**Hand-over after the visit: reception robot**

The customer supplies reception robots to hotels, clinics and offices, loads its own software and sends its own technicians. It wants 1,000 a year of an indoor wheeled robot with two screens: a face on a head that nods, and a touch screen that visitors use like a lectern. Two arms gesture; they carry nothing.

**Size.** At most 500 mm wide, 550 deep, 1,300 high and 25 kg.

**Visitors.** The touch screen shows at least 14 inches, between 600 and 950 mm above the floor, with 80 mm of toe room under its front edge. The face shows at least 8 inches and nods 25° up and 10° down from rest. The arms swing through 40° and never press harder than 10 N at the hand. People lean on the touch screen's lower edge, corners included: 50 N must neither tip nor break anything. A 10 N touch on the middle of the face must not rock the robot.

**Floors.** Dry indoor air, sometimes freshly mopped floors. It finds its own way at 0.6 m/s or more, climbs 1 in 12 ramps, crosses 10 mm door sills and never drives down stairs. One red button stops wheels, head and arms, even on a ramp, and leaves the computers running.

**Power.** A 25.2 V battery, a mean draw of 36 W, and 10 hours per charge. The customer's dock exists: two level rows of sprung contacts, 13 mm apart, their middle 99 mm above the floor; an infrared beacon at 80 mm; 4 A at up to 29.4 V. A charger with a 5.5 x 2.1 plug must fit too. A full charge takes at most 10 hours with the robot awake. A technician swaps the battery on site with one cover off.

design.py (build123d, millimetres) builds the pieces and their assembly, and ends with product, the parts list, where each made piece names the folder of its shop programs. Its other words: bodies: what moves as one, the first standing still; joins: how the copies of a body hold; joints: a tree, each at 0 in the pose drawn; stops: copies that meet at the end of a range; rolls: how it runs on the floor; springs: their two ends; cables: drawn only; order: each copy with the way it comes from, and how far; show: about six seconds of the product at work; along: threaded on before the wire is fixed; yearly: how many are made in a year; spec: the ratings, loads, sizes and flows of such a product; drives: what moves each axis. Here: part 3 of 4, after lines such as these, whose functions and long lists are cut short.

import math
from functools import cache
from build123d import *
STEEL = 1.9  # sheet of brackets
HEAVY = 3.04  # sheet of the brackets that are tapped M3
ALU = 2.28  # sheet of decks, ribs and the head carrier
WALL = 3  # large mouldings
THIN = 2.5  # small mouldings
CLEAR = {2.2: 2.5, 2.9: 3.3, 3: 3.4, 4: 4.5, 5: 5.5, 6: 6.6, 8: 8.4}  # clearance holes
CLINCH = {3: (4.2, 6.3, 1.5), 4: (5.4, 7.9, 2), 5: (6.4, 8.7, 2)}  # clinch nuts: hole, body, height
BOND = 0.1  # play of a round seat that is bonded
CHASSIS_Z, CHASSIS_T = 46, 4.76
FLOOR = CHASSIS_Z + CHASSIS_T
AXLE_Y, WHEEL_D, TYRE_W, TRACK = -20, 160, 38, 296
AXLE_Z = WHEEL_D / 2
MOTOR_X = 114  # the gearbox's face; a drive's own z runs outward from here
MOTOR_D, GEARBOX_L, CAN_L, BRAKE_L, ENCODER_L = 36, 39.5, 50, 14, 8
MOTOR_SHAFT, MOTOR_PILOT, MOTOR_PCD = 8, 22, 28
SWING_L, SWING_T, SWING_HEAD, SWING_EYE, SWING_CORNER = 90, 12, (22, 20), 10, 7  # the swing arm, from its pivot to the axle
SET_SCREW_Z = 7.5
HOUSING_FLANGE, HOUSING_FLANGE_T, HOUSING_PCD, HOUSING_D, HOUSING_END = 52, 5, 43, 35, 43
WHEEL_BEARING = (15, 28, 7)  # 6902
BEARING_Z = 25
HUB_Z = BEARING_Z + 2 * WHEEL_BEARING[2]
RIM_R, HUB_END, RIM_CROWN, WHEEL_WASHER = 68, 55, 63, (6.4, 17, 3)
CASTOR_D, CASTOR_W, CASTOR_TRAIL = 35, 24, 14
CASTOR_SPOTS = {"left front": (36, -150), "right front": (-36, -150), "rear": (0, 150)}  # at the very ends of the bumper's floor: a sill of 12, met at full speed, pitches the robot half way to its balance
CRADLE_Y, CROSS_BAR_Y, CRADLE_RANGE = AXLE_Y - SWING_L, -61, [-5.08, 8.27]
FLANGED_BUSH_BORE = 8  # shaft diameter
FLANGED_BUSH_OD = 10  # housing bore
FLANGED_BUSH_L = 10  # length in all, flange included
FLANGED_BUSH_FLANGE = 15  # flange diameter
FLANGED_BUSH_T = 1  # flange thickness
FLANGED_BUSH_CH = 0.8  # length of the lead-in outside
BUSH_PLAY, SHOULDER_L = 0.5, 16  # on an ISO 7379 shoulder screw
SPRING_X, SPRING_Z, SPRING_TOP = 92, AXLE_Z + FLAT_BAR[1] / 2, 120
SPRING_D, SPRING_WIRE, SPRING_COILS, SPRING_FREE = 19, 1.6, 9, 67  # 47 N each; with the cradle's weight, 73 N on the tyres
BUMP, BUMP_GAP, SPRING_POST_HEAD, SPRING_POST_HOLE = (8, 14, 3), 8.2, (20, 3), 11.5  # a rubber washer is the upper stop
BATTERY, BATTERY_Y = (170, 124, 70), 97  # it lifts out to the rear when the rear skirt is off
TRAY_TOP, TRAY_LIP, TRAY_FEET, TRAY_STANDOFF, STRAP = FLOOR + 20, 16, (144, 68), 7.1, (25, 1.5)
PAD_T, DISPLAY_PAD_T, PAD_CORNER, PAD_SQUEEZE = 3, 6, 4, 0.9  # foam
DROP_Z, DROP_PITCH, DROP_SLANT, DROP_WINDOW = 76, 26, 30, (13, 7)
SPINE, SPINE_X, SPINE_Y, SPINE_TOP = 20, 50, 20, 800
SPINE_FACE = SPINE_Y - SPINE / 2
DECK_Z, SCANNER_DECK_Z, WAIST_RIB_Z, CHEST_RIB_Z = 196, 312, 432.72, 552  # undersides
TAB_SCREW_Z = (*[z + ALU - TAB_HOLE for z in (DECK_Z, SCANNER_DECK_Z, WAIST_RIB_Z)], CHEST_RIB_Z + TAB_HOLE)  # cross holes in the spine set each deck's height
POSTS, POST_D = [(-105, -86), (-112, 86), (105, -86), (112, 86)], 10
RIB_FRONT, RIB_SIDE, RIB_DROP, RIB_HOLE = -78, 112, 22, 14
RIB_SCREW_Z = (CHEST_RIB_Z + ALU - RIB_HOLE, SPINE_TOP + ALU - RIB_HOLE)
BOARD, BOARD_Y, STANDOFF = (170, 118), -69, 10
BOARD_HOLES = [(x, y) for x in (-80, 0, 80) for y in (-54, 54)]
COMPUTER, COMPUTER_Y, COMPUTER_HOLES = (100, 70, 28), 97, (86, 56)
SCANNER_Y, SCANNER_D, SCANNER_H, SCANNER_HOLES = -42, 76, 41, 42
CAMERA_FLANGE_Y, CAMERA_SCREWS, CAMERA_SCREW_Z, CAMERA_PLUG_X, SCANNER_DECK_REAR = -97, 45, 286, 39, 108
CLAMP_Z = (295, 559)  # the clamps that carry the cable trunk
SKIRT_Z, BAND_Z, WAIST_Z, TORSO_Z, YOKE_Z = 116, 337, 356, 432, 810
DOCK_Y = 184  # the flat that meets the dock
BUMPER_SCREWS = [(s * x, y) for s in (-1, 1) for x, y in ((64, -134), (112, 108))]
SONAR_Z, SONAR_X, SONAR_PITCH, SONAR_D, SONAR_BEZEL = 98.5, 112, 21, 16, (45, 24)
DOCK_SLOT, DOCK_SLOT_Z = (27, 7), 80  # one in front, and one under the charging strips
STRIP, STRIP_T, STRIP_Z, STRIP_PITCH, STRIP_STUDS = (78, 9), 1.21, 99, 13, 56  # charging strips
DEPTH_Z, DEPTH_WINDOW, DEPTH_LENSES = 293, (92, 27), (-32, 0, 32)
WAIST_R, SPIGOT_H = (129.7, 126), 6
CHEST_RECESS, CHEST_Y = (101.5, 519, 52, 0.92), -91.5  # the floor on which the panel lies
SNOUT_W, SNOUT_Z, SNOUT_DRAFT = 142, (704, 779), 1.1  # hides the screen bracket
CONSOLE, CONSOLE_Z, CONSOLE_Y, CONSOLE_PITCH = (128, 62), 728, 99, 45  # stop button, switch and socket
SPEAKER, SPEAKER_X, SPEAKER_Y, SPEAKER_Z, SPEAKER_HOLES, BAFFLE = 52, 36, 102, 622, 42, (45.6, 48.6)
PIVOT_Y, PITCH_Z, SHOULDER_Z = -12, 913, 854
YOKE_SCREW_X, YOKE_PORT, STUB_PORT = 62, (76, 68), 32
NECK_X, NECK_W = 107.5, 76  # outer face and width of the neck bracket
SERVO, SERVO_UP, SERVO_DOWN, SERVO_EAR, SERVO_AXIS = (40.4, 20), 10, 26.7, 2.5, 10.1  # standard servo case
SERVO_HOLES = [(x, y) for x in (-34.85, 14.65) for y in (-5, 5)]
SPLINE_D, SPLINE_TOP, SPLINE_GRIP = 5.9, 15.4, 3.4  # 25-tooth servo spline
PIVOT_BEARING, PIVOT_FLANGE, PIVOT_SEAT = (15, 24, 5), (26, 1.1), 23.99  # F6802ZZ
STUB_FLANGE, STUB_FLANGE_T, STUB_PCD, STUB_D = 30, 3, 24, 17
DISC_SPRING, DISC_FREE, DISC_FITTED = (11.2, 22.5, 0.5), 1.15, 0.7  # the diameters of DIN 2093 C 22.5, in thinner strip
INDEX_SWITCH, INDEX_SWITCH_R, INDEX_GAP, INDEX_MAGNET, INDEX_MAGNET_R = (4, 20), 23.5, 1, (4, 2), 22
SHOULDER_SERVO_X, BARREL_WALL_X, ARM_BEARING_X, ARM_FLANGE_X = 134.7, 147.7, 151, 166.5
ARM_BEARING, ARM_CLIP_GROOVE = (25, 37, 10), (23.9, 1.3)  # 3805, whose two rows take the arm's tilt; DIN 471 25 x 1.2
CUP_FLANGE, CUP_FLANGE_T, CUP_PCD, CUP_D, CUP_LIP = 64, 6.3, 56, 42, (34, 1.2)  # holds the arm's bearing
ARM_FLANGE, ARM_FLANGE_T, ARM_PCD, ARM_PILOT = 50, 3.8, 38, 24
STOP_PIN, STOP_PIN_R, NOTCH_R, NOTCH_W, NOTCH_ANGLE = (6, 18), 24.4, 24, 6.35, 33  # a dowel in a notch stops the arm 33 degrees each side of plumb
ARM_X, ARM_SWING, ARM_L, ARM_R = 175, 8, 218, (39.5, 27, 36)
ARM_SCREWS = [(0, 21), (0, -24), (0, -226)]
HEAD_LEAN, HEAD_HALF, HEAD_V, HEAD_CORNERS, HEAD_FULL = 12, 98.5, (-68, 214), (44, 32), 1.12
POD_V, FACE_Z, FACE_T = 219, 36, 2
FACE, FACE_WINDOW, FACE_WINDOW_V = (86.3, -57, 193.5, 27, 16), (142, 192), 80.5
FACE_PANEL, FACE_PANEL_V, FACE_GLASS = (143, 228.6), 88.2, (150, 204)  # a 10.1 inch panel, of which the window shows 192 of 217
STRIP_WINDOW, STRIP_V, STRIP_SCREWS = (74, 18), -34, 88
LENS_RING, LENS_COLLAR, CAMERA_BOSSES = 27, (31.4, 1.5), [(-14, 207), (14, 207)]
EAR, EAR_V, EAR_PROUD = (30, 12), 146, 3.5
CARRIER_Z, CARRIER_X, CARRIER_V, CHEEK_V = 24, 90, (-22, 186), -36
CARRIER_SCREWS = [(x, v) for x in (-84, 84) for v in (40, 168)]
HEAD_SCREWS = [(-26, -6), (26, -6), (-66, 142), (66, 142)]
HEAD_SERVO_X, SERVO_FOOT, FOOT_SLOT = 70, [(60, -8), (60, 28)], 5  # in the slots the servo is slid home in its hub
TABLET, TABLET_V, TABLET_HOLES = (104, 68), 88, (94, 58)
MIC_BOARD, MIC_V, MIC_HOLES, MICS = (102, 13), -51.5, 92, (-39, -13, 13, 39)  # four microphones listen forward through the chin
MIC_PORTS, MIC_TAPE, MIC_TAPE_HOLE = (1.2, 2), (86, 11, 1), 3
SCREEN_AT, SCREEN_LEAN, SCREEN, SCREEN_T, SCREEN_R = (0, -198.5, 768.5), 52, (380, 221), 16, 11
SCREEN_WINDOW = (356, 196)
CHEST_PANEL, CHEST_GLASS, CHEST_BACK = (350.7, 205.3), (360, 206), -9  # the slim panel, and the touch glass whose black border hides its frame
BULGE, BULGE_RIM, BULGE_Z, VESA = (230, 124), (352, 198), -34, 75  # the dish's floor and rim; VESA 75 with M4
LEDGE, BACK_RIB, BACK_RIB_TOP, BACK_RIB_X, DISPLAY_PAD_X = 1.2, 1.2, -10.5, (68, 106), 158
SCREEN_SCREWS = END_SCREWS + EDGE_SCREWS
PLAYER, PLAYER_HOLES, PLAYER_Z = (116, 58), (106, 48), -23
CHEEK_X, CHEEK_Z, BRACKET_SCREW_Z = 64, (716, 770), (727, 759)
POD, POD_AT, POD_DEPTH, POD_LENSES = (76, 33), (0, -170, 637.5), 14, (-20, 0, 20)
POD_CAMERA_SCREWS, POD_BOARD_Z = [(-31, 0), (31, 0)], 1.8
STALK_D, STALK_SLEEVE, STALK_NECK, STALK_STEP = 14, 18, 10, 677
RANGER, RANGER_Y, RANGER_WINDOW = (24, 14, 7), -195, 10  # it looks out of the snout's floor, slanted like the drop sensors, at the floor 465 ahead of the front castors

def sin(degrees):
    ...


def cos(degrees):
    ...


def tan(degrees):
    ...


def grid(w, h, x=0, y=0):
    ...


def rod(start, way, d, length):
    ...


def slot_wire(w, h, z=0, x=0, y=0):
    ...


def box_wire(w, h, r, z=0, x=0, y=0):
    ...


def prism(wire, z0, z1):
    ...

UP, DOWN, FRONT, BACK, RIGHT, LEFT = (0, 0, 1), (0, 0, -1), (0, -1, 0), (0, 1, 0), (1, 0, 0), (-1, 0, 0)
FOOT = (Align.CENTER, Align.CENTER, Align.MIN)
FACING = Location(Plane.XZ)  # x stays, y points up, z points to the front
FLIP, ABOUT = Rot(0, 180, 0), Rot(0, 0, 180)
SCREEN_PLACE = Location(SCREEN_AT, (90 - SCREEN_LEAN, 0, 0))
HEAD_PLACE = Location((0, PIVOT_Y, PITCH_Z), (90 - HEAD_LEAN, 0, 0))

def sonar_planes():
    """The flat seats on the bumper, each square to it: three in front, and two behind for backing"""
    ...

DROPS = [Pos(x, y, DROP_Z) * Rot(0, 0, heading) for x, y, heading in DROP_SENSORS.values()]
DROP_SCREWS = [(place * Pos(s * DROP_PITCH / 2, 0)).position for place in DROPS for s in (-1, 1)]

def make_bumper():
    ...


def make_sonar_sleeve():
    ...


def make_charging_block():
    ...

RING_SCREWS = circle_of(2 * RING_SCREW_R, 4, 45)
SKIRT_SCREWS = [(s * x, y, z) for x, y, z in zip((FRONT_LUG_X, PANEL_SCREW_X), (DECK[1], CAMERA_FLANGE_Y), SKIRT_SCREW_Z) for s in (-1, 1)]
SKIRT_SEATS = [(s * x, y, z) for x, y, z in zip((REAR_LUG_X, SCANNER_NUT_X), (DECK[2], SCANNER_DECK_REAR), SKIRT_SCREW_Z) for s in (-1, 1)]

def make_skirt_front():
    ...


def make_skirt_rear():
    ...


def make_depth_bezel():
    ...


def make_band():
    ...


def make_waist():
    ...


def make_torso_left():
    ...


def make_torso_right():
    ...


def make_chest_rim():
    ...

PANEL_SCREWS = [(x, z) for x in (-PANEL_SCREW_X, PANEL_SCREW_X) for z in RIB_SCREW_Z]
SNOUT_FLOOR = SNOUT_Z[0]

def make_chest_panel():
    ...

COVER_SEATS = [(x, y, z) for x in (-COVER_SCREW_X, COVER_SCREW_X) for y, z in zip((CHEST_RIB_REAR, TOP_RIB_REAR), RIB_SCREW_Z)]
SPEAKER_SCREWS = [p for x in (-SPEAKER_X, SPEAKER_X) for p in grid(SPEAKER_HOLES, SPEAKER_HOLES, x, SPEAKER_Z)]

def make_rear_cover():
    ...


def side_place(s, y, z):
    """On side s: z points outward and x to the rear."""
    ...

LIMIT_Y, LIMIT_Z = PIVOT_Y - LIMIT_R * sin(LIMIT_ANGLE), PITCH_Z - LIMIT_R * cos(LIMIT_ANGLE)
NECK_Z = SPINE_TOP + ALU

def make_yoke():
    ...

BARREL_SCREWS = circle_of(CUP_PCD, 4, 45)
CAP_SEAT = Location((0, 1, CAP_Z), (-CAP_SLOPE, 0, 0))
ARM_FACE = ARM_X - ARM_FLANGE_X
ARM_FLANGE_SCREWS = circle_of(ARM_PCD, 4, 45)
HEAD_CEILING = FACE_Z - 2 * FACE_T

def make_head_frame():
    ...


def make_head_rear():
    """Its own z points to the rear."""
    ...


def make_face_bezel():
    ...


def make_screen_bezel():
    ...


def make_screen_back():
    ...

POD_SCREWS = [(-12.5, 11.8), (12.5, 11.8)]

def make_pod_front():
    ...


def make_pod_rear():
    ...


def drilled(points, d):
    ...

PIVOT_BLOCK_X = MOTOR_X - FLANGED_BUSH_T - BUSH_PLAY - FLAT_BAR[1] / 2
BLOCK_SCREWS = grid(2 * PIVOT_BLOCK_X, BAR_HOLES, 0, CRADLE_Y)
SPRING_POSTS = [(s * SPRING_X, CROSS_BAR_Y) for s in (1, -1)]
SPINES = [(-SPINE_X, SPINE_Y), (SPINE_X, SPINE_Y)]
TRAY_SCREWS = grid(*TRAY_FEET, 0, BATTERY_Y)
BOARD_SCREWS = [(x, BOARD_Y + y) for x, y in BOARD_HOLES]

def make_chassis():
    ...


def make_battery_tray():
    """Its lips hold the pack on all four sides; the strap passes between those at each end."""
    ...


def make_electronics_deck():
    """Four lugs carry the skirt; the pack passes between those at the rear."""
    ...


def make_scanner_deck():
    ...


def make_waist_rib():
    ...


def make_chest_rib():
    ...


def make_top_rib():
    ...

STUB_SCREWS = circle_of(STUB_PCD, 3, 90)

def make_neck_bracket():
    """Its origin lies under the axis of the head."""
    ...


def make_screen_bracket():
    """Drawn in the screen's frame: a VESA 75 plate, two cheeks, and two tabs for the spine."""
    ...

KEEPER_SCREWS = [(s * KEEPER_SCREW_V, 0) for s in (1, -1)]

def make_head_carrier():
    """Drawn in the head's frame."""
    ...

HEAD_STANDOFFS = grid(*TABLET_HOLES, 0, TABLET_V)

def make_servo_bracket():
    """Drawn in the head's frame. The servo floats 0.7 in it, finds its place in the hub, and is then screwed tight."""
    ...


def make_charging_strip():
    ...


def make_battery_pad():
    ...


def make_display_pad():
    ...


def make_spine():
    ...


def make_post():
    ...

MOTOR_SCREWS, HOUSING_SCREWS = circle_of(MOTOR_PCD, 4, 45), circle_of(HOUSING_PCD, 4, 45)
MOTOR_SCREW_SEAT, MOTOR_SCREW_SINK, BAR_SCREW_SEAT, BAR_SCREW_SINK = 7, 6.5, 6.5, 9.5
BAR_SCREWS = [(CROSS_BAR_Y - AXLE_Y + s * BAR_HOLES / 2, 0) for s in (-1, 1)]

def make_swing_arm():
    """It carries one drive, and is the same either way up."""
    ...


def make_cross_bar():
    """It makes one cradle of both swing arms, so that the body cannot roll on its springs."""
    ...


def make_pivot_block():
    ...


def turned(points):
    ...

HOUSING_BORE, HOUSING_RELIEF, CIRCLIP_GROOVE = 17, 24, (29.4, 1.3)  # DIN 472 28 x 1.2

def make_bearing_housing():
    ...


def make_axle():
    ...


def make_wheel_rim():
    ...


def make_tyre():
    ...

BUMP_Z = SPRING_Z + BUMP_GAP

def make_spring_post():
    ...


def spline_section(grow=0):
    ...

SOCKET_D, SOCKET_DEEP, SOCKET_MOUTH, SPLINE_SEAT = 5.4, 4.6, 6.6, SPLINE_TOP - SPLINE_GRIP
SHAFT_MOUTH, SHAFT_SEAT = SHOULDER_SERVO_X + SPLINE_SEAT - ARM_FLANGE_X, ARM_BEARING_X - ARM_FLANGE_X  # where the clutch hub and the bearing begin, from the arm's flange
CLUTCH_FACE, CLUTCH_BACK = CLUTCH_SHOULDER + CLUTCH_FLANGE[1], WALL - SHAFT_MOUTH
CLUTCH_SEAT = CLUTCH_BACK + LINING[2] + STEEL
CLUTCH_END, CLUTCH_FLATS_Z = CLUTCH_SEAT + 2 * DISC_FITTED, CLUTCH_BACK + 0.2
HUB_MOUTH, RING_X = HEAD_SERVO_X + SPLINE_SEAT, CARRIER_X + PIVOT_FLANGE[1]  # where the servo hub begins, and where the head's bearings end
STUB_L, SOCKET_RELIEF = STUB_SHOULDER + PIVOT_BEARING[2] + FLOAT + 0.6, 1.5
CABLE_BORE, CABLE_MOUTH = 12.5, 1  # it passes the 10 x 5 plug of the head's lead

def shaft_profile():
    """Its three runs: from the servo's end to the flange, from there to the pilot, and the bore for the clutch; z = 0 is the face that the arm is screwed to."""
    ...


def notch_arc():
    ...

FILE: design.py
def make_shoulder_shaft():
    (inner, outer, bore), (groove, width) = shaft_profile(), ARM_CLIP_GROOVE
    with BuildPart() as shaft:
        add(turned([*inner, *outer, *bore[::-1]]))
        add([tube(groove, ARM_FLANGE, width, SHAFT_SEAT - width), *drilled(ARM_FLANGE_SCREWS, 3), *drilled([(0, -INDEX_MAGNET_R)], INDEX_MAGNET[0] + BOND)], mode=Mode.SUBTRACT)
        with BuildSketch():
            SlotArc(Edge.make_three_point_arc(*notch_arc()), NOTCH_W)
        extrude(amount=-ARM_FLANGE_T, mode=Mode.SUBTRACT)
    return shaft.part


def cup_profile():
    """Its two runs: the outside, and the bore from the open end to the lip; z = 0 lies on the shoulder housing."""
    (lip, thick), seat, floor = CUP_LIP, ARM_BEARING[1] / 2 - 0.005, ARM_BEARING_X + ARM_BEARING[2] - BARREL_WALL_X
    return ([(CUP_FLANGE / 2, 0), (CUP_FLANGE / 2, CUP_FLANGE_T), (CUP_D / 2, CUP_FLANGE_T), (CUP_D / 2, floor + thick - 0.5), (CUP_D / 2 - 0.5, floor + thick)],
            [(seat + 0.5, 0), (seat, 0.5), (seat, floor), (lip / 2, floor), (lip / 2, floor + thick)])


def make_bearing_cup():
    outside, bore = cup_profile()
    with BuildPart() as cup:
        add(turned([*outside, *bore[::-1]]))
        add([*drilled(BARREL_SCREWS, CLEAR[3]), *drilled([(0, STOP_PIN_R)], STOP_PIN[0] - 0.02), *drilled([(0, -INDEX_SWITCH_R)], INDEX_SWITCH[0] + BOND)], mode=Mode.SUBTRACT)
    return cup.part


STALK_L, STALK_THREAD, STALK_BORE = SNOUT_FLOOR - POD_AT[2], 10, 6.5  # the bore passes the camera's 5 x 3 plug
STALK_FOOT = POD[1] / 2 - STALK_L + 0.1  # the shoulder over the pod
STALK_GROOVES = [(STALK_NECK, 3, STALK_FOOT - 3), (8.6, 2, 0)]  # for the pod's wall, and the thread's relief: diameter, width, lower edge


def stalk_profile():
    """Its two runs, from the pod up the sleeve and from there up the M10 x 1 thread; z = 0 is the shoulder under the snout."""
    neck, sleeve, step = STALK_NECK / 2, STALK_SLEEVE / 2, STALK_STEP - SNOUT_FLOOR
    return ([(6.5, STALK_FOOT - 5.5), (6.5, STALK_FOOT), (STALK_D / 2, STALK_FOOT), (STALK_D / 2, step), (sleeve - 0.5, step), (sleeve, step + 0.5)],
            [(sleeve, 0), (neck, 0), (neck, STALK_THREAD - 0.7), (neck - 0.7, STALK_THREAD)])


def make_pod_stalk():
    lower, upper = stalk_profile()
    with BuildPart() as stalk:
        add(turned([(STALK_BORE / 2, lower[0][1]), *lower, *upper, (STALK_BORE / 2, STALK_THREAD)]))
        add([tube(d, STALK_SLEEVE, width, z) for d, width, z in STALK_GROOVES], mode=Mode.SUBTRACT)
    return stalk.part


def make_cradle_spring():
    return tube(SPRING_D - 2 * SPRING_WIRE, SPRING_D, SPRING_TOP - SPRING_Z)


# ---- circuit boards
def board(size, holes):
    with BuildPart() as bare:
        with BuildSketch():
            RectangleRounded(*size, 3)
            with Locations(*holes):
                Circle(1.6, mode=Mode.SUBTRACT)
        extrude(amount=1.6)
    return bare.part


def make_drive_board():
    return board(BOARD, BOARD_HOLES)


def make_microphone_board():
    return board(MIC_BOARD, [(-MIC_HOLES / 2, 0), (MIC_HOLES / 2, 0)])


# ---- standard parts
HEADS = {"ISO4762": {3: (5.5, 3), 4: (7, 4), 5: (8.5, 5)}, "ISO7380": {3: (5.7, 1.65), 4: (7.6, 2.2), 5: (9.5, 2.75), 6: (10.5, 3.3)}, "ISO7045": {3: (5.6, 2.4)}, "TAPPING": {2.2: (4.2, 1.8), 2.9: (5.5, 2.4)}}

@cache
def make_screw(standard, d, length):
    across, high = HEADS[standard][d]
    with BuildPart() as screw:
        Cylinder(across / 2, high, align=FOOT)
        fillet(screw.edges().group_by(Axis.Z)[-1], high * (0.1 if standard == "ISO4762" else 0.7))
        add(rod((0, 0, 0), DOWN, d, length))
        with BuildSketch(Plane.XY.offset(high)):
            if standard in ("ISO4762", "ISO7380"):
                RegularPolygon(d * (0.4 if standard == "ISO4762" else 0.31), 6, major_radius=False)
            else:
                Rectangle(d, d / 4)
                Rectangle(d / 4, d)
        extrude(amount=-0.6 * high, mode=Mode.SUBTRACT)
    return screw.part


def tube(bore, outside, length, z=0):
    return turned([(bore / 2, z), (outside / 2, z), (outside / 2, z + length), (bore / 2, z + length)])


def make_set_screw():
    with BuildPart() as screw:
        add(rod((0, 0, 0), DOWN, 4, 5))
        with BuildSketch():
            RegularPolygon(1, 6, major_radius=False)
        extrude(amount=-1.5, mode=Mode.SUBTRACT)
    return screw.part


def make_nut(d, flats, high):
    with BuildPart() as nut:
        with BuildSketch():
            RegularPolygon(flats / 2, 6, major_radius=False)
            Circle(d / 2, mode=Mode.SUBTRACT)
        extrude(amount=high)
    return nut.part


def make_clinch_nut(d):
    hole, across, high = CLINCH[d]
    return turned([(d / 2, -0.9), (hole / 2, -0.9), (hole / 2, 0), (across / 2, 0), (across / 2, high), (d / 2, high)])


def make_shoulder_screw():
    """z = 0 is the shoulder that bears on the work."""
    with BuildPart() as screw:
        add([rod((0, 0, 0), DOWN, 6, 11), rod((0, 0, 0), UP, FLANGED_BUSH_BORE - 0.04, SHOULDER_L), rod((0, 0, SHOULDER_L), UP, 13, 5.5)])
        with BuildSketch(Plane.XY.offset(SHOULDER_L + 5.5)):
            RegularPolygon(2, 6, major_radius=False)
        extrude(amount=-3.3, mode=Mode.SUBTRACT)
    return screw.part


def make_flanged_bush_bush():
    with BuildPart() as bush:
        with Locations((0, 0, FLANGED_BUSH_T - FLANGED_BUSH_L)):
            Cylinder(FLANGED_BUSH_OD / 2, FLANGED_BUSH_L, align=(Align.CENTER, Align.CENTER, Align.MIN))
        chamfer(bush.edges().filter_by(GeomType.CIRCLE).sort_by(Axis.Z)[0], FLANGED_BUSH_CH, FLANGED_BUSH_CH * math.tan(math.radians(30)), reference=bush.faces().filter_by(GeomType.CYLINDER)[0])
        Cylinder(FLANGED_BUSH_FLANGE / 2, FLANGED_BUSH_T, align=(Align.CENTER, Align.CENTER, Align.MIN))
        Cylinder(FLANGED_BUSH_BORE / 2, 3 * FLANGED_BUSH_L, mode=Mode.SUBTRACT)
        rims = bush.edges().filter_by(GeomType.CIRCLE)
        chamfer(rims.group_by(Axis.Z)[-1].sort_by(SortBy.RADIUS)[0], 0.3 * FLANGED_BUSH_T)
        fillet(rims.group_by(Axis.Z)[-1].sort_by(SortBy.RADIUS)[-1], 0.2 * FLANGED_BUSH_T)
    return bush.part


def make_cable_liner():
    """It keeps the head's lead off the steel of the stub; its slit, by which it goes over the lead, is left out"""
    r, wall, top = CABLE_BORE / 2, 0.75, STUB_FLANGE_T
    return turned([(r - wall, -STUB_L - 1), (r, -STUB_L - 1), (r, top - CABLE_MOUTH), (r + CABLE_MOUTH, top), (r + CABLE_MOUTH - wall, top), (r - wall, top - CABLE_MOUTH)])


def make_disc_spring():
    """Drawn at its free height."""
    bore, outside, thick = DISC_SPRING
    return turned([(bore / 2, DISC_FREE - thick), (outside / 2, 0), (outside / 2, thick), (bore / 2, DISC_FREE)])


BATTERY_Z = TRAY_TOP + PAD_T - PAD_SQUEEZE


def make_battery_strap():
    """Drawn as the loop that it makes round pack and tray."""
    (width, thick), high = STRAP, BATTERY_Z + BATTERY[2] - TRAY_TOP + ALU
    with BuildPart() as strap:
        with BuildSketch(Plane.XZ):
            with Locations((0, high / 2)):
                RectangleRounded(BATTERY[0] + 2 * thick, high + 2 * thick, 2 + thick)
                RectangleRounded(BATTERY[0], high, 2, mode=Mode.SUBTRACT)
        extrude(amount=width / 2, both=True)
    return strap.part


def make_circlip():
    with BuildPart() as clip:
        add(tube(24.6, CIRCLIP_GROOVE[0], 1.2))
        with Locations((14, 0)):
            Box(8, 7, 3, mode=Mode.SUBTRACT)
    return clip.part


def make_shaft_circlip():
    with BuildPart() as clip:
        add(tube(ARM_CLIP_GROOVE[0], 29.9, 1.2))
        with Locations((14, 0)):
            Box(8, 3, 3, mode=Mode.SUBTRACT)
    return clip.part


def make_trunk_clamp():
    with BuildPart() as clamp:
        add(block(72, 15, 12, 1, y=7.5))
        add(block(64, 5, 12, 1, y=SPINE / 2), mode=Mode.SUBTRACT)
    return clamp.part


def make_pivot_bearing_outer():
    (_, outside, width), (flange, thick) = PIVOT_BEARING, PIVOT_FLANGE
    return turned([(9, thick - width), (outside / 2, thick - width), (outside / 2, 0), (flange / 2, 0), (flange / 2, thick), (9, thick)])


def make_pivot_bearing_inner():
    return tube(PIVOT_BEARING[0], 17.5, PIVOT_BEARING[2], PIVOT_FLANGE[1] - PIVOT_BEARING[2])


# ---- bought units
def make_wheel_motor():
    """From its face: gearbox, motor, brake and encoder."""
    can, end = -GEARBOX_L, -GEARBOX_L - CAN_L
    brake = end - BRAKE_L
    with BuildPart() as motor:
        add(turned([(0, brake - ENCODER_L), (15, brake - ENCODER_L), (15, brake), (16, brake), (16, end), (17, end), (17.9, end + 1), (17.9, can), (MOTOR_D / 2, can), (MOTOR_D / 2, 0), (MOTOR_PILOT / 2, 0), (MOTOR_PILOT / 2, 2.5),
                    (MOTOR_SHAFT / 2 + 0.1, 2.5), (MOTOR_SHAFT / 2 + 0.1, -7), (0, -7)]))
        with Locations((0, 17, brake)):
            Box(15, 10, 8)  # eight-way socket
        add([rod((x, y, 0), DOWN, 3, 7) for x, y in MOTOR_SCREWS], mode=Mode.SUBTRACT)
    return motor.part


def make_wheel_motor_shaft():
    with BuildPart() as shaft:
        add(rod((0, 0, -7), UP, MOTOR_SHAFT, 27))
        with Locations((0, MOTOR_SHAFT - 1, 5)):
            Box(MOTOR_SHAFT, MOTOR_SHAFT, 15, align=FOOT, mode=Mode.SUBTRACT)
    return shaft.part


def make_servo_case():
    middle = SERVO_AXIS - SERVO[0] / 2
    with BuildPart() as case:
        add(prism(box_wire(*SERVO, 1, x=middle), -SERVO_DOWN, SERVO_UP))
        add(prism(box_wire(54.5, SERVO[1], 1.6, x=middle), 0, SERVO_EAR))
        add([rod((0, 0, SERVO_UP), UP, 13, 1.6), rod((-8, 0, SERVO_UP), UP, 10, 1.6)])
        add([rod((0, 0, SERVO_UP - 0.4), UP, SPLINE_D + 0.4, 3), *[rod((x, y, 0), UP, 4.4, SERVO_EAR) for x, y in SERVO_HOLES]], mode=Mode.SUBTRACT)
    return case.part


def make_servo_output():
    with BuildPart() as output:
        with BuildSketch(Plane.XY.offset(SERVO_UP - 0.4)):
            Polygon(*spline_section(), align=None)
        extrude(amount=SPLINE_TOP - SERVO_UP + 0.4)
        add(rod((0, 0, SPLINE_TOP), DOWN, 3, 4.8), mode=Mode.SUBTRACT)
    return output.part


CASTOR_RACE, CASTOR_STEM = CHASSIS_Z - 5, 20


def make_castor_stem():
    return turned([(0, CASTOR_RACE - 4), (4, CASTOR_RACE - 4), (4, CASTOR_RACE), (14, CASTOR_RACE), (14, CHASSIS_Z - 2), (11, CHASSIS_Z), (4, CHASSIS_Z), (4, CHASSIS_Z + CASTOR_STEM), (0, CHASSIS_Z + CASTOR_STEM)])


def make_castor_fork():
    """A pressed hood with round shoulders."""
    axle, top, wide, thick = CASTOR_D / 2, CASTOR_RACE - 0.1, 40, 3.5
    with BuildPart() as fork:
        with BuildSketch(Plane.YZ) as cheek:
            Polygon((-15, top), (-11, top - 11), (CASTOR_TRAIL - 5, axle - 5), (CASTOR_TRAIL + 6, axle - 5), (CASTOR_TRAIL + 6, axle + 8), (15, top), align=None)
            fillet(cheek.vertices().group_by(Axis.Y)[0], 3)
        extrude(amount=wide / 2, both=True)
        with BuildSketch(Plane.XZ):
            RectangleRounded(wide, 2 * top, 9)
            RectangleRounded(wide - 2 * thick, 2 * (top - thick), 9 - thick, mode=Mode.SUBTRACT)
        extrude(amount=wide, both=True, mode=Mode.INTERSECT)
        add(rod((0, 0, top), DOWN, 8.1, thick), mode=Mode.SUBTRACT)
        add([rod((-wide / 2, CASTOR_TRAIL, axle), RIGHT, 5, wide), *[rod((s * (CASTOR_W / 2 + 1), CASTOR_TRAIL, axle), (s, 0, 0), 8, 8) for s in (1, -1)]])
    return fork.part


def make_castor_wheel():
    with BuildPart() as wheel:
        Cylinder(CASTOR_D / 2, CASTOR_W)
        fillet(wheel.edges().filter_by(GeomType.CIRCLE), 6)
        Cylinder(6, CASTOR_W + 1.6)
        Hole(2.55)
    return wheel.part


def block(w, d, h, r, z=0, x=0, y=0):
    return prism(box_wire(w, d, r, x=x, y=y), z, z + h)


def make_battery():
    with BuildPart() as pack:
        Box(*BATTERY, align=FOOT)
        fillet(pack.edges(), 3)
    return pack.part


def make_computer():
    w, d, h = COMPUTER
    with BuildPart() as computer:
        add(block(w, d, h, 4))
        with Locations((0, 0, h)):
            with GridLocations(8, 0, 11, 1):
                Box(4, d, 12, mode=Mode.SUBTRACT)  # between the fins
        add([rod((x, y, 0), UP, 3, 7) for x, y in grid(*COMPUTER_HOLES)], mode=Mode.SUBTRACT)
    return computer.part


def module(size, holes, high):
    """A bought board with its shield and sockets."""
    with BuildPart() as unit:
        add(board(size, holes))
        add([block(size[0] - 44, size[1] - 22, 4, 2, 1.6), block(8, size[1] - 24, high, 1, 1.6, x=size[0] / 2 - 6), block(8, size[1] - 24, high, 1, 1.6, x=6 - size[0] / 2)])
    return unit.part


def make_scanner():
    r = SCANNER_D / 2
    with BuildPart() as scanner:
        add(turned([(0, 0), (r, 0), (r, 20), (r - 2, 22), (r - 2.5, SCANNER_H - 3), (r - 5.5, SCANNER_H), (0, SCANNER_H)]))
        add([rod((x, y, 0), UP, 3, 6) for x, y in grid(SCANNER_HOLES, SCANNER_HOLES)], mode=Mode.SUBTRACT)
    return scanner.part


def lens(x, y, z0, z1, d):
    """A lens barrel with its domed glass."""
    r = d / 2
    return Pos(x, y) * turned([(0, z0), (r, z0), (r, z1), (0.75 * r, z1), (0.62 * r, z1 - 1.2), (0.3 * r, z1 - 0.5), (0, z1 - 0.3)])


def make_depth_camera():
    with BuildPart() as camera:
        add(prism(slot_wire(90, 25), 0, 25))
        add([lens(x, 0, 25, 29, 12) for x in DEPTH_LENSES])
        add([rod((s * CAMERA_SCREWS / 2, CAMERA_SCREW_Z - DEPTH_Z, 0), UP, 3, 5) for s in (-1, 1)], mode=Mode.SUBTRACT)
    return camera.part


def make_sonar():
    with BuildPart() as sonar:
        add([block(43, 20, 1.6, 2, -12.6), block(12, 5, 5, 0.5, -17.6)])
        add([lens(x, 0, -11, 0.8, SONAR_D) for x in (-SONAR_PITCH / 2, SONAR_PITCH / 2)])
    return sonar.part


def make_floor_ranger():
    with BuildPart() as ranger:
        add([block(*RANGER, 1), rod((0, 2, 2), (0, -sin(DROP_SLANT), -cos(DROP_SLANT)), 6, 3.5)])
    return ranger.part


def make_drop_sensor():
    with BuildPart() as sensor:
        add([prism(slot_wire(DROP_PITCH + 8, 12), 0, 2), block(17, 14, 11, 1), rod((0, 1, 2), (0, -sin(DROP_SLANT), -cos(DROP_SLANT)), 6, 7)])
        add(drilled([(-DROP_PITCH / 2, 0), (DROP_PITCH / 2, 0)], 3.2), mode=Mode.SUBTRACT)
    return sensor.part


HEAD_DISPLAY_Z = FACE_Z - FACE_T - 6


def display(size, offset, glass, window, back, seat, face):
    """A panel, and the touch glass that is bonded to it and stands up into the window."""
    with BuildPart() as panel:
        add([block(*size, seat - 2.2 - back, 2, back, y=offset), block(*glass, 2.2, 2, seat - 2.2), block(window[0] - 1, window[1] - 1, face - seat, 1, seat)])
    return panel.part


def make_face_display():
    return display(FACE_PANEL, FACE_PANEL_V - FACE_WINDOW_V, FACE_GLASS, FACE_WINDOW, HEAD_DISPLAY_Z, FACE_Z - FACE_T, FACE_Z - 0.4)


def make_chest_display():
    return display(CHEST_PANEL, 0, CHEST_GLASS, SCREEN_WINDOW, CHEST_BACK, -2, -0.4)


def make_sensor_strip():
    back = FACE_Z - FACE_T - 6
    with BuildPart() as strip:
        add([block(STRIP_SCREWS + 8, 15, 1.6, 2, back - 1.6), block(STRIP_WINDOW[0] - 10, 14, 5, 2, back), prism(slot_wire(STRIP_WINDOW[0] - 0.5, STRIP_WINDOW[1] - 0.5), back + 5, FACE_Z - 1.5)])
        add([lens(x, 0, FACE_Z - 1.5, FACE_Z + 0.3, 11) for x in (-28, 0, 28)])
        add([rod((x, 0, FACE_Z - 2), UP, 3, 1) for x in (-13, 13)], mode=Mode.SUBTRACT)
        add(drilled([(-STRIP_SCREWS / 2, 0), (STRIP_SCREWS / 2, 0)], CLEAR[2.2]), mode=Mode.SUBTRACT)
    return strip.part


def make_top_camera():
    """Drawn in the head's frame."""
    with BuildPart() as camera:
        add([block(35, 8, 1.6, 2, 18.4, y=CAMERA_BOSSES[0][1]), block(17, 30, 1.6, 4, 18.4, y=POD_V - 6), lens(0, POD_V, 20, FACE_Z, 14)])
        add(drilled(CAMERA_BOSSES, CLEAR[2.2]), mode=Mode.SUBTRACT)
    return camera.part


def make_pod_camera():
    with BuildPart() as camera:
        add([prism(slot_wire(68, 14), POD_BOARD_Z - 1.6, POD_BOARD_Z), block(54, 11, POD_DEPTH - THIN - 0.5 - POD_BOARD_Z, 3, POD_BOARD_Z)])
        add([lens(x, 0, POD_BOARD_Z, POD_DEPTH - 0.3, 14) for x in POD_LENSES])
        add(drilled(POD_CAMERA_SCREWS, CLEAR[2.2]), mode=Mode.SUBTRACT)
    return camera.part


def make_speaker():
    with BuildPart() as speaker:
        add([block(SPEAKER, SPEAKER, 1.5, 5), turned([(0, 1.5), (23.5, 1.5), (15, 19), (20, 19), (20, 33), (0, 33)])])
        add([turned([(0, 0), (22, 0), (8, 10), (0, 7)]), *drilled(grid(SPEAKER_HOLES, SPEAKER_HOLES), 3.4)], mode=Mode.SUBTRACT)
    return speaker.part


def make_stop_body():
    with BuildPart() as body:
        add(turned([(0, -36), (10, -36), (10, -13), (11, -13), (11, 0), (14.75, 0), (14.75, 10), (13.75, 11), (9.15, 11), (9.15, 0), (0, 0)]))
        with Locations((0, 0, -39)):
            with GridLocations(8, 10, 2, 2):
                Box(0.5, 2.8, 6)
    return body.part


def make_stop_head():
    with BuildPart() as head:
        add(rod((0, 0, 20), UP, 40, 15))
        fillet(head.edges().group_by(Axis.Z)[-1], 9)
        add(rod((0, 0, 5), UP, 18, 15))
    return head.part


def make_power_switch():
    with BuildPart() as switch:
        add([block(19, 12.7, 11, 0.4, -11), block(21, 15, 2, 1), block(16.6, 10, 3, 0.5, 2)])
        with Locations((-3.5, 0, -14), (3.5, 0, -14)):
            Box(0.8, 4.8, 6)
    return switch.part


def make_charge_socket():
    return turned([(0, -13), (3.25, -13), (3.25, -8), (4, -8), (4, 0), (5, 0), (5, 2), (2.85, 2), (2.85, -7), (1, -7), (1, 0), (0, 0)])


# ---- where the copies stand
def at(point, way=UP):
    return Location(Plane(point, z_dir=way))


def on(places, points, z, way=UP):
    """A place at each of the points, at height z, in each of the frames."""
    return [place * at((x, y, z), way) for place in places for x, y in points]


def upright(s, x, y, z):
    """On side s: z points outward and y up."""
    return Location(Plane((s * x, y, z), x_dir=(0, s, 0), z_dir=(s, 0, 0)))


SIDES = {"left": 1, "right": -1}  # the robot's own left is +x
HERE, MIDDLE = [Location()], [(0, 0)]
DRIVES = [upright(s, MOTOR_X, AXLE_Y, AXLE_Z) for s in SIDES.values()]
CASTORS = [Pos(x, y) for x, y in CASTOR_SPOTS.values()]
SWINGS = [DRIVES[0], DRIVES[1] * ABOUT]
CROSS_BAR = Location(Plane((-MOTOR_X, CROSS_BAR_Y, AXLE_Z), x_dir=BACK, z_dir=RIGHT))
SONARS = [Location(p) for p in sonar_planes()]
DOCK = Location(Plane((0, DOCK_Y + (STRIP_Z - SKIRT_Z) * tan(1), STRIP_Z), x_dir=LEFT, z_dir=(0, cos(1), -sin(1))))
DECK_TOP, SCANNER_TOP = DECK_Z + ALU, SCANNER_DECK_Z + ALU
TABS = [(x, z) for z in TAB_SCREW_Z for x, _ in SPINES]
TORSO_SEATS = [at((s * RIB_SIDE, 0, z), (s, 0, 0)) for s in SIDES.values() for z in RIB_SCREW_Z]
SHELL_SEATS = TORSO_SEATS + [at(seat, BACK) for seat in COVER_SEATS + SKIRT_SEATS]
LIMITS = [at((s * NECK_X, LIMIT_Y, LIMIT_Z), (s, 0, 0)) for s in SIDES.values()]
STUBS = [upright(s, NECK_X, PIVOT_Y, PITCH_Z) for s in SIDES.values()]
SHOULDERS = [side_place(s, PIVOT_Y, SHOULDER_Z) for s in SIDES.values()]
ARMS = [upright(s, ARM_X, PIVOT_Y, SHOULDER_Z) * Rot(0, 0, -s * ARM_SWING) for s in SIDES.values()]
ARM_FLANGES = [arm * Pos(0, 0, -ARM_FACE) for arm in ARMS]
HEAD, CHEST = [HEAD_PLACE], [SCREEN_PLACE]
HEAD_SERVO = HEAD_PLACE * Location(Plane((HEAD_SERVO_X, 0, 0), x_dir=FRONT, z_dir=RIGHT))
SERVOS = [HEAD_SERVO, *[place * Pos(0, 0, SHOULDER_SERVO_X) for place in SHOULDERS]]
SERVO_HUB, CLUTCHES = STUBS[0] * Pos(0, 0, HUB_MOUTH - NECK_X), [flange * Pos(0, 0, SHAFT_MOUTH) for flange in ARM_FLANGES]
CUPS = [upright(s, BARREL_WALL_X, PIVOT_Y, SHOULDER_Z) for s in SIDES.values()]
PIVOTS = [HEAD_PLACE * at((s * CARRIER_X, 0, 0), (s, 0, 0)) for s in SIDES.values()]
KEEPER_SEAT = [HEAD_PLACE * Location(Plane((CARRIER_X, 0, 0), x_dir=BACK, z_dir=RIGHT))]
HEAD_BOARD_Z = CARRIER_Z - 8
STALK = Location((0, POD_AT[1], SNOUT_FLOOR), (-SNOUT_DRAFT, 0, 0))
POD_PLACE = STALK * Pos(0, 0, -STALK_L) * FACING
REAR = Location(Plane((0, CONSOLE_Y, CONSOLE_Z), x_dir=LEFT, z_dir=BACK))
STOP, SWITCH, SOCKET = REAR, REAR * Pos(CONSOLE_PITCH, 0) * Rot(0, 0, 90), REAR * Pos(-CONSOLE_PITCH, 0)
BRACKET_SCREWS = [(x, z) for x, _ in SPINES for z in BRACKET_SCREW_Z]

SERVO_WASHER, STALK_WASHER = (3.2, 7, 0.5), (10.5, 30, 2.5)

SCREWS = {  # standard, diameter, length, places; all that go into metal, and the set screws, are patched with thread lock
    "Motor screw": ("ISO4762", 3, 12, on(DRIVES, MOTOR_SCREWS, MOTOR_SCREW_SEAT)),
    "Housing screw": ("ISO4762", 4, 14, on(DRIVES, HOUSING_SCREWS, SWING_T + HOUSING_FLANGE_T)),
    "Wheel screw": ("ISO7380", 6, 14, on(DRIVES, MIDDLE, HUB_END + WHEEL_WASHER[2])),
    "Bar screw": ("ISO4762", 5, 16, on(SWINGS, BAR_SCREWS, BAR_SCREW_SEAT)),
    "Block screw": ("ISO7380", 5, 16, on(HERE, BLOCK_SCREWS, CHASSIS_Z, DOWN)),
    "Spine screw": ("ISO7380", 5, 16, on(HERE, SPINES, CHASSIS_Z, DOWN) + on(HERE, SPINES, NECK_Z + HEAVY)),
    "Post screw": ("ISO7380", 4, 12, on(HERE, POSTS, CHASSIS_Z, DOWN) + on(HERE, POSTS, DECK_TOP)),
    "Spring screw": ("ISO7380", 4, 12, on(HERE, SPRING_POSTS, CHASSIS_Z, DOWN)),
    "Drop sensor screw": ("TAPPING", 2.9, 9.5, [Pos(tip) * Pos(0, 0, 2) for tip in DROP_SCREWS]),
    "Tray screw": ("ISO7380", 4, 12, on(HERE, TRAY_SCREWS, CHASSIS_Z, DOWN)),
    "Bumper screw": ("ISO7380", 4, 8, on(HERE, BUMPER_SCREWS, FLOOR + WALL)),
    "Tab screw": ("ISO7380", 5, 25, [at((x, SPINE_FACE + SPINE, z), BACK) for x, z in TABS]),
    "Drive board screw": ("ISO7045", 3, 6, on(HERE, BOARD_SCREWS, DECK_Z + STANDOFF + 1.6)),
    "Computer screw": ("ISO7045", 3, 8, on(HERE, grid(*COMPUTER_HOLES, 0, COMPUTER_Y), DECK_Z, DOWN)),
    "Scanner screw": ("ISO7045", 3, 6, on(HERE, grid(SCANNER_HOLES, SCANNER_HOLES, 0, SCANNER_Y), SCANNER_DECK_Z, DOWN)),
    "Depth camera screw": ("ISO7045", 3, 6, [at((s * CAMERA_SCREWS / 2, CAMERA_FLANGE_Y + ALU, CAMERA_SCREW_Z), BACK) for s in (-1, 1)]),
    "Skirt screw": ("TAPPING", 2.9, 13, [at((x, y + ALU, z), BACK) for x, y, z in SKIRT_SCREWS]),
    "Waist screw": ("ISO7045", 3, 8, on(HERE, RING_SCREWS, TORSO_Z + SPIGOT_H)),
    "Yoke screw": ("TAPPING", 2.9, 13, on(HERE, [(-YOKE_SCREW_X, PIVOT_Y), (YOKE_SCREW_X, PIVOT_Y)], SPINE_TOP, DOWN)),
    "Shell screw": ("ISO7380", 4, 8, [seat * Pos(0, 0, THIN) for seat in SHELL_SEATS]),
    "Panel screw": ("TAPPING", 2.9, 13, [at((x, RIB_FRONT + ALU, z), BACK) for x, z in PANEL_SCREWS]),
    "Speaker screw": ("TAPPING", 2.9, 9.5, [at((x, SPEAKER_Y - 1.5, z), FRONT) for x, z in SPEAKER_SCREWS]),
    "Stub screw": ("ISO7380", 3, 6, on(STUBS, STUB_SCREWS, STUB_FLANGE_T)),
    "Limit screw": ("ISO4762", 5, 25, on(LIMITS, MIDDLE, CLINCH[5][2])),  # class 12.9
    "Clutch screw": ("ISO7380", 6, 12, on(CLUTCHES, MIDDLE, CLUTCH_END + WHEEL_WASHER[2])),
    "Hub screw": ("ISO7380", 6, 20, on(STUBS[:1], MIDDLE, STUB_FLANGE_T)),
    "Keeper screw": ("ISO7380", 3, 8, on(KEEPER_SEAT, KEEPER_SCREWS, PIVOT_FLANGE[1] + STEEL)),
    "Head servo screw": ("ISO7045", 3, 6, on([HEAD_SERVO], SERVO_HOLES, -SERVO_WASHER[2], DOWN)),
    "Servo bracket screw": ("ISO7045", 3, 6, on(HEAD, SERVO_FOOT, CARRIER_Z)),
    "Head board screw": ("ISO7045", 3, 6, on(HEAD, HEAD_STANDOFFS, HEAD_BOARD_Z - 1.6, DOWN)),
    "Carrier screw": ("TAPPING", 2.9, 9.5, on(HEAD, CARRIER_SCREWS, CARRIER_Z - ALU, DOWN)),
    "Head screw": ("ISO7045", 3, 8, on(HEAD, HEAD_SCREWS, CARRIER_Z - ALU - THIN, DOWN)),
    "Camera screw": ("TAPPING", 2.2, 6.5, on(HEAD, CAMERA_BOSSES, 18.4, DOWN)),
    "Strip screw": ("TAPPING", 2.2, 6.5, on(HEAD, [(-STRIP_SCREWS / 2, STRIP_V), (STRIP_SCREWS / 2, STRIP_V)], HEAD_DISPLAY_Z - 1.6, DOWN)),
    "Shoulder servo screw": ("TAPPING", 2.9, 9.5, on(SERVOS[1:], SERVO_HOLES, -SERVO_WASHER[2], DOWN)),
    "Shoulder screw": ("ISO4762", 3, 50, on(SHOULDERS, BARREL_SCREWS, BARREL_WALL_X + CUP_FLANGE_T)),
    "Arm flange screw": ("ISO7045", 3, 6, on(ARM_FLANGES, ARM_FLANGE_SCREWS, WALL)),
    "Arm screw": ("TAPPING", 2.9, 9.5, on(ARMS, ARM_SCREWS, 0.2 + THIN)),
    "Player screw": ("TAPPING", 2.9, 9.5, on(CHEST, grid(*PLAYER_HOLES), PLAYER_Z + 1.6)),
    "Screen screw": ("TAPPING", 2.2, 9.5, on(CHEST, SCREEN_SCREWS, -SCREEN_T, DOWN)),
    "VESA screw": ("ISO7380", 4, 8, on(CHEST, grid(VESA, VESA), BULGE_Z - STEEL, DOWN)),
    "Bracket screw": ("ISO7380", 5, 25, [at((x, SPINE_FACE + SPINE, z), BACK) for x, z in BRACKET_SCREWS]),
    "Pod screw": ("TAPPING", 2.2, 9.5, on([POD_PLACE * FLIP], POD_SCREWS, THIN - 0.2)),
    "Pod camera screw": ("TAPPING", 2.2, 6.5, on([POD_PLACE], POD_CAMERA_SCREWS, POD_BOARD_Z - 1.6, DOWN)),
}
PLACES = {
    "Chassis": [Pos(0, 0, CHASSIS_Z)],
    "Swing arm": SWINGS,
    **dict.fromkeys(["Wheel motor", "Wheel motor shaft", "Bearing housing", "Axle", "Wheel rim", "Tyre"], DRIVES),
    **dict.fromkeys(["Wheel bearing outer ring", "Wheel bearing inner ring"], [place * Pos(0, 0, z) for place in DRIVES for z in (BEARING_Z, BEARING_Z + WHEEL_BEARING[2])]),
    "Circlip": on(DRIVES, MIDDLE, HUB_Z),
    "Set screw": [place * at((0, MOTOR_SHAFT / 2 + 4, SET_SCREW_Z), BACK) for place in DRIVES],
    "Wheel washer": on(DRIVES, MIDDLE, HUB_END),
    **dict.fromkeys(["Castor stem", "Castor fork"], CASTORS),
    "Castor wheel": [place * at((0, CASTOR_TRAIL, CASTOR_D / 2), RIGHT) for place in CASTORS],
    "Castor nut": on(CASTORS, MIDDLE, FLOOR),
    "Cross bar": [CROSS_BAR],
    "Pivot bush": on(SWINGS, [(-SWING_L, 0)], 0, DOWN),
    "Pivot screw": on(SWINGS, [(-SWING_L, 0)], -FLANGED_BUSH_T - BUSH_PLAY),
    "Pivot block": [Pos(s * PIVOT_BLOCK_X, CRADLE_Y, FLOOR) * Rot(0, 0, 90) for s in SIDES.values()],
    "Spring post": on(HERE, SPRING_POSTS, FLOOR),
    "Cradle spring": on(HERE, SPRING_POSTS, SPRING_Z),
    "Bump washer": on(HERE, SPRING_POSTS, BUMP_Z),
    "Drop sensor": DROPS,
    "Spine": [Pos(x, y, FLOOR) for x, y in SPINES],
    "Post": [Pos(x, y, FLOOR) for x, y in POSTS],
    "Battery pad": [Pos(x, BATTERY_Y, TRAY_TOP) for x in (-48, 48)],
    "Battery": [Pos(0, BATTERY_Y, BATTERY_Z)],
    **dict.fromkeys(["Battery tray", "Battery strap"], [Pos(0, BATTERY_Y, TRAY_TOP - ALU)]),
    "Tray standoff": on(HERE, TRAY_SCREWS, TRAY_TOP, DOWN),
    **dict.fromkeys(["Bumper", "Skirt front", "Skirt rear", "Depth bezel", "Waist", "Torso shell left", "Torso shell right", "Chest rim", "Chest panel", "Rear cover", "Yoke"], HERE),
    **dict.fromkeys(["Sonar sleeve", "Sonar"], SONARS),
    "Dock sensor": [turn * FACING * Pos(0, DOCK_SLOT_Z, z) for turn, z in ((Location(), 172), (ABOUT, 171))],
    "Charging block": [DOCK],
    "Charging strip": [DOCK * Pos(0, s * STRIP_PITCH / 2, WALL) for s in (-1, 1)],
    "Strip stud": on([DOCK], grid(STRIP_STUDS, STRIP_PITCH), WALL + STRIP_T, DOWN),
    "Strip nut": on([DOCK], grid(STRIP_STUDS, STRIP_PITCH), -WALL, DOWN),
    "Electronics deck": [Pos(0, 0, DECK_Z)],
    "Board standoff": on(HERE, BOARD_SCREWS, DECK_Z),
    "Drive board": [Pos(0, BOARD_Y, DECK_Z + STANDOFF)],
    "Navigation computer": [Pos(0, COMPUTER_Y, DECK_TOP)],
    "Scanner deck": [Pos(0, 0, SCANNER_DECK_Z)],

    "Laser scanner": [Pos(0, SCANNER_Y, SCANNER_TOP)],
    "Depth camera": [FACING * Pos(0, DEPTH_Z, -CAMERA_FLANGE_Y)],
    "Clinch nut M3": on(HERE, RING_SCREWS, WAIST_RIB_Z, DOWN) + on(HEAD, HEAD_SCREWS, CARRIER_Z) + on(KEEPER_SEAT, KEEPER_SCREWS, -ALU, DOWN),
    "Trunk clamp": [Pos(0, SPINE_FACE, z) for z in CLAMP_Z],
    "Scanner band": [Pos(0, 0, BAND_Z)],
    "Waist rib": [Pos(0, 0, WAIST_RIB_Z)],
    "Chest rib": [Pos(0, 0, CHEST_RIB_Z)],
    "Top rib": [Pos(0, 0, SPINE_TOP)],
    "Clinch nut M4": on(SHELL_SEATS, MIDDLE, -ALU, DOWN),
    "Neck bracket": [Pos(0, PIVOT_Y, NECK_Z)],
    "Antenna": [at((s * 50, CHEST_Y, SPEAKER_Z), BACK) for s in (-1, 1)],
    "Floor ranger": [STALK * Pos(0, RANGER_Y - POD_AT[1], THIN)],
    "Pod stalk": [STALK],
    "Stalk washer": [STALK * Pos(0, 0, THIN)],
    "Stalk nut": [STALK * Pos(0, 0, THIN + STALK_WASHER[2])],
    **dict.fromkeys(["Pod front", "Pod camera"], [POD_PLACE]),
    "Pod rear": [POD_PLACE * FLIP],
    **dict.fromkeys(["Screen bezel", "Screen back", "Chest display", "Screen bracket"], CHEST),
    "Screen insert": on(CHEST, grid(VESA, VESA), BULGE_Z, DOWN),
    "Player board": on(CHEST, MIDDLE, PLAYER_Z),
    "Display pad": [*[SCREEN_PLACE * Pos(s * DISPLAY_PAD_X, 0, THIN - SCREEN_T) for s in (-1, 1)], *[HEAD_PLACE * Pos(s * 24, TABLET_V, CARRIER_Z) for s in (-1, 1)]],
    "Clinch nut M5": [at((x, SPINE_FACE - STEEL, z), FRONT) for x, z in BRACKET_SCREWS] + LIMITS + [at((x, SPINE_FACE - ALU, z), FRONT) for x, z in TABS],
    "Speaker": [Location(Plane((s * SPEAKER_X, SPEAKER_Y, SPEAKER_Z), x_dir=RIGHT, z_dir=FRONT)) for s in (-1, 1)],
    **dict.fromkeys(["Stop button body", "Stop button head"], [STOP]),
    "Stop button nut": on([STOP], MIDDLE, -WALL, DOWN),
    "Power switch": [SWITCH],
    "Charge socket": [SOCKET],
    "Socket nut": on([SOCKET], MIDDLE, -WALL, DOWN),
    **dict.fromkeys(["Head frame", "Face bezel", "Top camera", "Head carrier", "Servo bracket"], HEAD),
    "Head rear shell": [HEAD_PLACE * FLIP],
    "Face display": [HEAD_PLACE * Pos(0, FACE_WINDOW_V)],
    "Sensor strip": [HEAD_PLACE * Pos(0, STRIP_V)],
    "Lens ring": [HEAD_PLACE * Pos(0, POD_V, FACE_Z - 1.5)],
    "Ear": [HEAD_PLACE * Location(Plane((s * (HEAD_HALF - THIN - 0.3), EAR_V, 0), x_dir=BACK, z_dir=(s, 0, 0))) for s in SIDES.values()],
    "Head standoff": on(HEAD, HEAD_STANDOFFS, CARRIER_Z, DOWN),
    "Tablet board": [HEAD_PLACE * Pos(0, TABLET_V, HEAD_BOARD_Z) * FLIP],
    "Microphone tape": [HEAD_PLACE * Pos(0, MIC_V, HEAD_CEILING) * FLIP],
    "Microphone board": [HEAD_PLACE * Pos(0, MIC_V, HEAD_CEILING - MIC_TAPE[2]) * FLIP],
    "Servo case": SERVOS,
    "Servo washer": on(SERVOS, SERVO_HOLES, 0, DOWN),
    "Servo output": [place * Pos(0, 0, -SPLINE_SEAT) for place in (SERVO_HUB, *CLUTCHES)],
    "Servo hub": [SERVO_HUB],
    "Clutch hub": CLUTCHES,
    "Clutch lining": [place * Pos(0, 0, z) for place in CLUTCHES for z in (CLUTCH_FACE, CLUTCH_BACK)],
    "Clutch washer": on(CLUTCHES, MIDDLE, CLUTCH_SEAT - STEEL),
    "Disc spring": [place * Pos(0, 0, CLUTCH_SEAT + DISC_FITTED) * turn for place in CLUTCHES for turn in (FLIP, Location())],  # rim to rim
    "Clutch cap washer": on(CLUTCHES, MIDDLE, CLUTCH_END),
    "Keeper shim": on(KEEPER_SEAT, KEEPER_SCREWS, 0),
    "Bearing keeper": [KEEPER_SEAT[0] * Pos(0, 0, PIVOT_FLANGE[1])],
    **dict.fromkeys(["Pivot bearing outer ring", "Pivot bearing inner ring"], PIVOTS),
    "Drive stub": STUBS[:1],
    "Cable stub": STUBS[1:],
    "Cable liner": STUBS[1:],
    "Pivot cap": on(STUBS, MIDDLE, 123.3 - NECK_X),
    "Shoulder housing": SHOULDERS,
    "Bearing cup": CUPS,
    "Stop pin": on(CUPS, [(0, STOP_PIN_R)], 0),
    "Index switch": on(CUPS, [(0, -INDEX_SWITCH_R)], ARM_FLANGE_X - ARM_FLANGE_T - INDEX_GAP - BARREL_WALL_X),
    "Index magnet": on(ARM_FLANGES, [(0, -INDEX_MAGNET_R)], -ARM_FLANGE_T),
    **dict.fromkeys(["Arm bearing outer ring", "Arm bearing inner ring"], on(SHOULDERS, MIDDLE, ARM_BEARING_X)),
    "Shaft circlip": on(ARM_FLANGES, MIDDLE, SHAFT_SEAT - ARM_CLIP_GROOVE[1]),
    "Shoulder shaft": ARM_FLANGES,
    **dict.fromkeys(["Arm outer shell", "Hand pad"], ARMS),
    **dict.fromkeys(["Arm inner shell", "Elbow pad", "Palm pad"], [arm * FLIP for arm in ARMS]),
    "Shoulder cap": [arm * CAP_SEAT for arm in ARMS],
    **{name: screw[3] for name, screw in SCREWS.items()},
}


def placed(name, piece=None):
    piece = make_screw(*SCREWS[name][:3]) if piece is None else piece
    return [place * piece for place in PLACES[name]]


if __name__ == "__main__":
    assembly = Compound(children=[
        *placed("Chassis", make_chassis()),  # Chassis
        *placed("Swing arm", make_swing_arm()),  # Swing arm
        *placed("Wheel motor", make_wheel_motor()),  # Wheel motor
        *placed("Wheel motor shaft", make_wheel_motor_shaft()),  # Wheel motor shaft
        *placed("Bearing housing", make_bearing_housing()),  # Bearing housing
        *placed("Axle", make_axle()),  # Axle
        *placed("Wheel rim", make_wheel_rim()),  # Wheel rim
        *placed("Tyre", make_tyre()),  # Tyre
        *placed("Wheel bearing outer ring", tube(19.7, *WHEEL_BEARING[1:])),  # Wheel bearing outer ring
        *placed("Wheel bearing inner ring", tube(WHEEL_BEARING[0], 19.2, WHEEL_BEARING[2])),  # Wheel bearing inner ring
        *placed("Circlip", make_circlip()),  # Circlip
        *placed("Set screw", make_set_screw()),  # Set screw
        *placed("Wheel washer", tube(*WHEEL_WASHER)),  # Wheel washer
        *placed("Castor stem", make_castor_stem()),  # Castor stem
        *placed("Castor fork", make_castor_fork()),  # Castor fork
        *placed("Castor wheel", make_castor_wheel()),  # Castor wheel
        *placed("Castor nut", make_nut(8, 13, 9.2)),  # Castor nut
        *placed("Cross bar", make_cross_bar()),  # Cross bar
        *placed("Pivot bush", make_flanged_bush_bush()),  # Pivot bush
        *placed("Pivot screw", make_shoulder_screw()),  # Pivot screw
        *placed("Pivot block", make_pivot_block()),  # Pivot block
        *placed("Spring post", make_spring_post()),  # Spring post
        *placed("Cradle spring", make_cradle_spring()),  # Cradle spring
        *placed("Bump washer", tube(*BUMP)),  # Bump washer
        *placed("Drop sensor", make_drop_sensor()),  # Drop sensor
        *placed("Spine", make_spine()),  # Spine
        *placed("Post", make_post()),  # Post
        *placed("Battery pad", make_battery_pad()),  # Battery pad
        *placed("Battery", make_battery()),  # Battery
        *placed("Battery tray", make_battery_tray()),  # Battery tray
        *placed("Tray standoff", tube(4, TRAY_STANDOFF, TRAY_TOP - FLOOR)),  # Tray standoff
        *placed("Battery strap", make_battery_strap()),  # Battery strap
        *placed("Bumper", make_bumper()),  # Bumper
        *placed("Skirt front", make_skirt_front()),  # Skirt front
        *placed("Skirt rear", make_skirt_rear()),  # Skirt rear
        *placed("Depth bezel", make_depth_bezel()),  # Depth bezel
        *placed("Waist", make_waist()),  # Waist
        *placed("Torso shell left", make_torso_left()),  # Torso shell left
        *placed("Torso shell right", make_torso_right()),  # Torso shell right
        *placed("Chest rim", make_chest_rim()),  # Chest rim
        *placed("Chest panel", make_chest_panel()),  # Chest panel
        *placed("Rear cover", make_rear_cover()),  # Rear cover
        *placed("Yoke", make_yoke()),  # Yoke
        *placed("Sonar sleeve", make_sonar_sleeve()),  # Sonar sleeve
        *placed("Sonar", make_sonar()),  # Sonar
        *placed("Dock sensor", prism(slot_wire(*[v - 0.15 for v in DOCK_SLOT]), 0, 12)),  # Dock sensor
        *placed("Charging block", make_charging_block()),  # Charging block
        *placed("Charging strip", make_charging_strip()),  # Charging strip
        *placed("Strip stud", rod((0, 0, 0), UP, 3, 12)),  # Strip stud
        *placed("Strip nut", make_nut(3, 5.5, 2.4)),  # Strip nut
        *placed("Electronics deck", make_electronics_deck()),  # Electronics deck
        *placed("Board standoff", tube(3, CLINCH[3][0], STANDOFF)),  # Board standoff
        *placed("Drive board", make_drive_board()),  # Drive board
        *placed("Navigation computer", make_computer()),  # Navigation computer
        *placed("Scanner deck", make_scanner_deck()),  # Scanner deck
        *placed("Laser scanner", make_scanner()),  # Laser scanner
        *placed("Depth camera", make_depth_camera()),  # Depth camera
        *placed("Clinch nut M3", make_clinch_nut(3)),  # Clinch nut M3
        *placed("Trunk clamp", make_trunk_clamp()),  # Trunk clamp
        *placed("Scanner band", make_band()),  # Scanner band
        *placed("Waist rib", make_waist_rib()),  # Waist rib
        *placed("Chest rib", make_chest_rib()),  # Chest rib
        *placed("Top rib", make_top_rib()),  # Top rib
        *placed("Clinch nut M4", make_clinch_nut(4)),  # Clinch nut M4
        *placed("Neck bracket", make_neck_bracket()),  # Neck bracket
        *placed("Antenna", block(60, 16, 1, 2)),  # Antenna
        *placed("Floor ranger", make_floor_ranger()),  # Floor ranger
        *placed("Pod stalk", make_pod_stalk()),  # Pod stalk
        *placed("Stalk washer", tube(*STALK_WASHER)),  # Stalk washer
        *placed("Stalk nut", make_nut(STALK_NECK, 16, 5)),  # Stalk nut
        *placed("Pod front", make_pod_front()),  # Pod front
        *placed("Pod camera", make_pod_camera()),  # Pod camera
        *placed("Pod rear", make_pod_rear()),  # Pod rear
        *placed("Screen bezel", make_screen_bezel()),  # Screen bezel
        *placed("Screen back", make_screen_back()),  # Screen back
        *placed("Chest display", make_chest_display()),  # Chest display
        *placed("Screen bracket", make_screen_bracket()),  # Screen bracket
        *placed("Screen insert", tube(4, 5, 8, -8)),  # Screen insert
        *placed("Player board", module(PLAYER, grid(*PLAYER_HOLES), 7)),  # Player board
        *placed("Display pad", make_display_pad()),  # Display pad
        *placed("Clinch nut M5", make_clinch_nut(5)),  # Clinch nut M5
        *placed("Speaker", make_speaker()),  # Speaker
        *placed("Stop button body", make_stop_body()),  # Stop button body
        *placed("Stop button head", make_stop_head()),  # Stop button head
        *placed("Stop button nut", make_nut(22, 27, 6)),  # Stop button nut
        *placed("Power switch", make_power_switch()),  # Power switch
        *placed("Charge socket", make_charge_socket()),  # Charge socket
        *placed("Socket nut", make_nut(8, 13, 4)),  # Socket nut
        *placed("Head frame", make_head_frame()),  # Head frame
        *placed("Face bezel", make_face_bezel()),  # Face bezel
        *placed("Top camera", make_top_camera()),  # Top camera
        *placed("Head carrier", make_head_carrier()),  # Head carrier
        *placed("Servo bracket", make_servo_bracket()),  # Servo bracket
        *placed("Head rear shell", make_head_rear()),  # Head rear shell
        *placed("Face display", make_face_display()),  # Face display
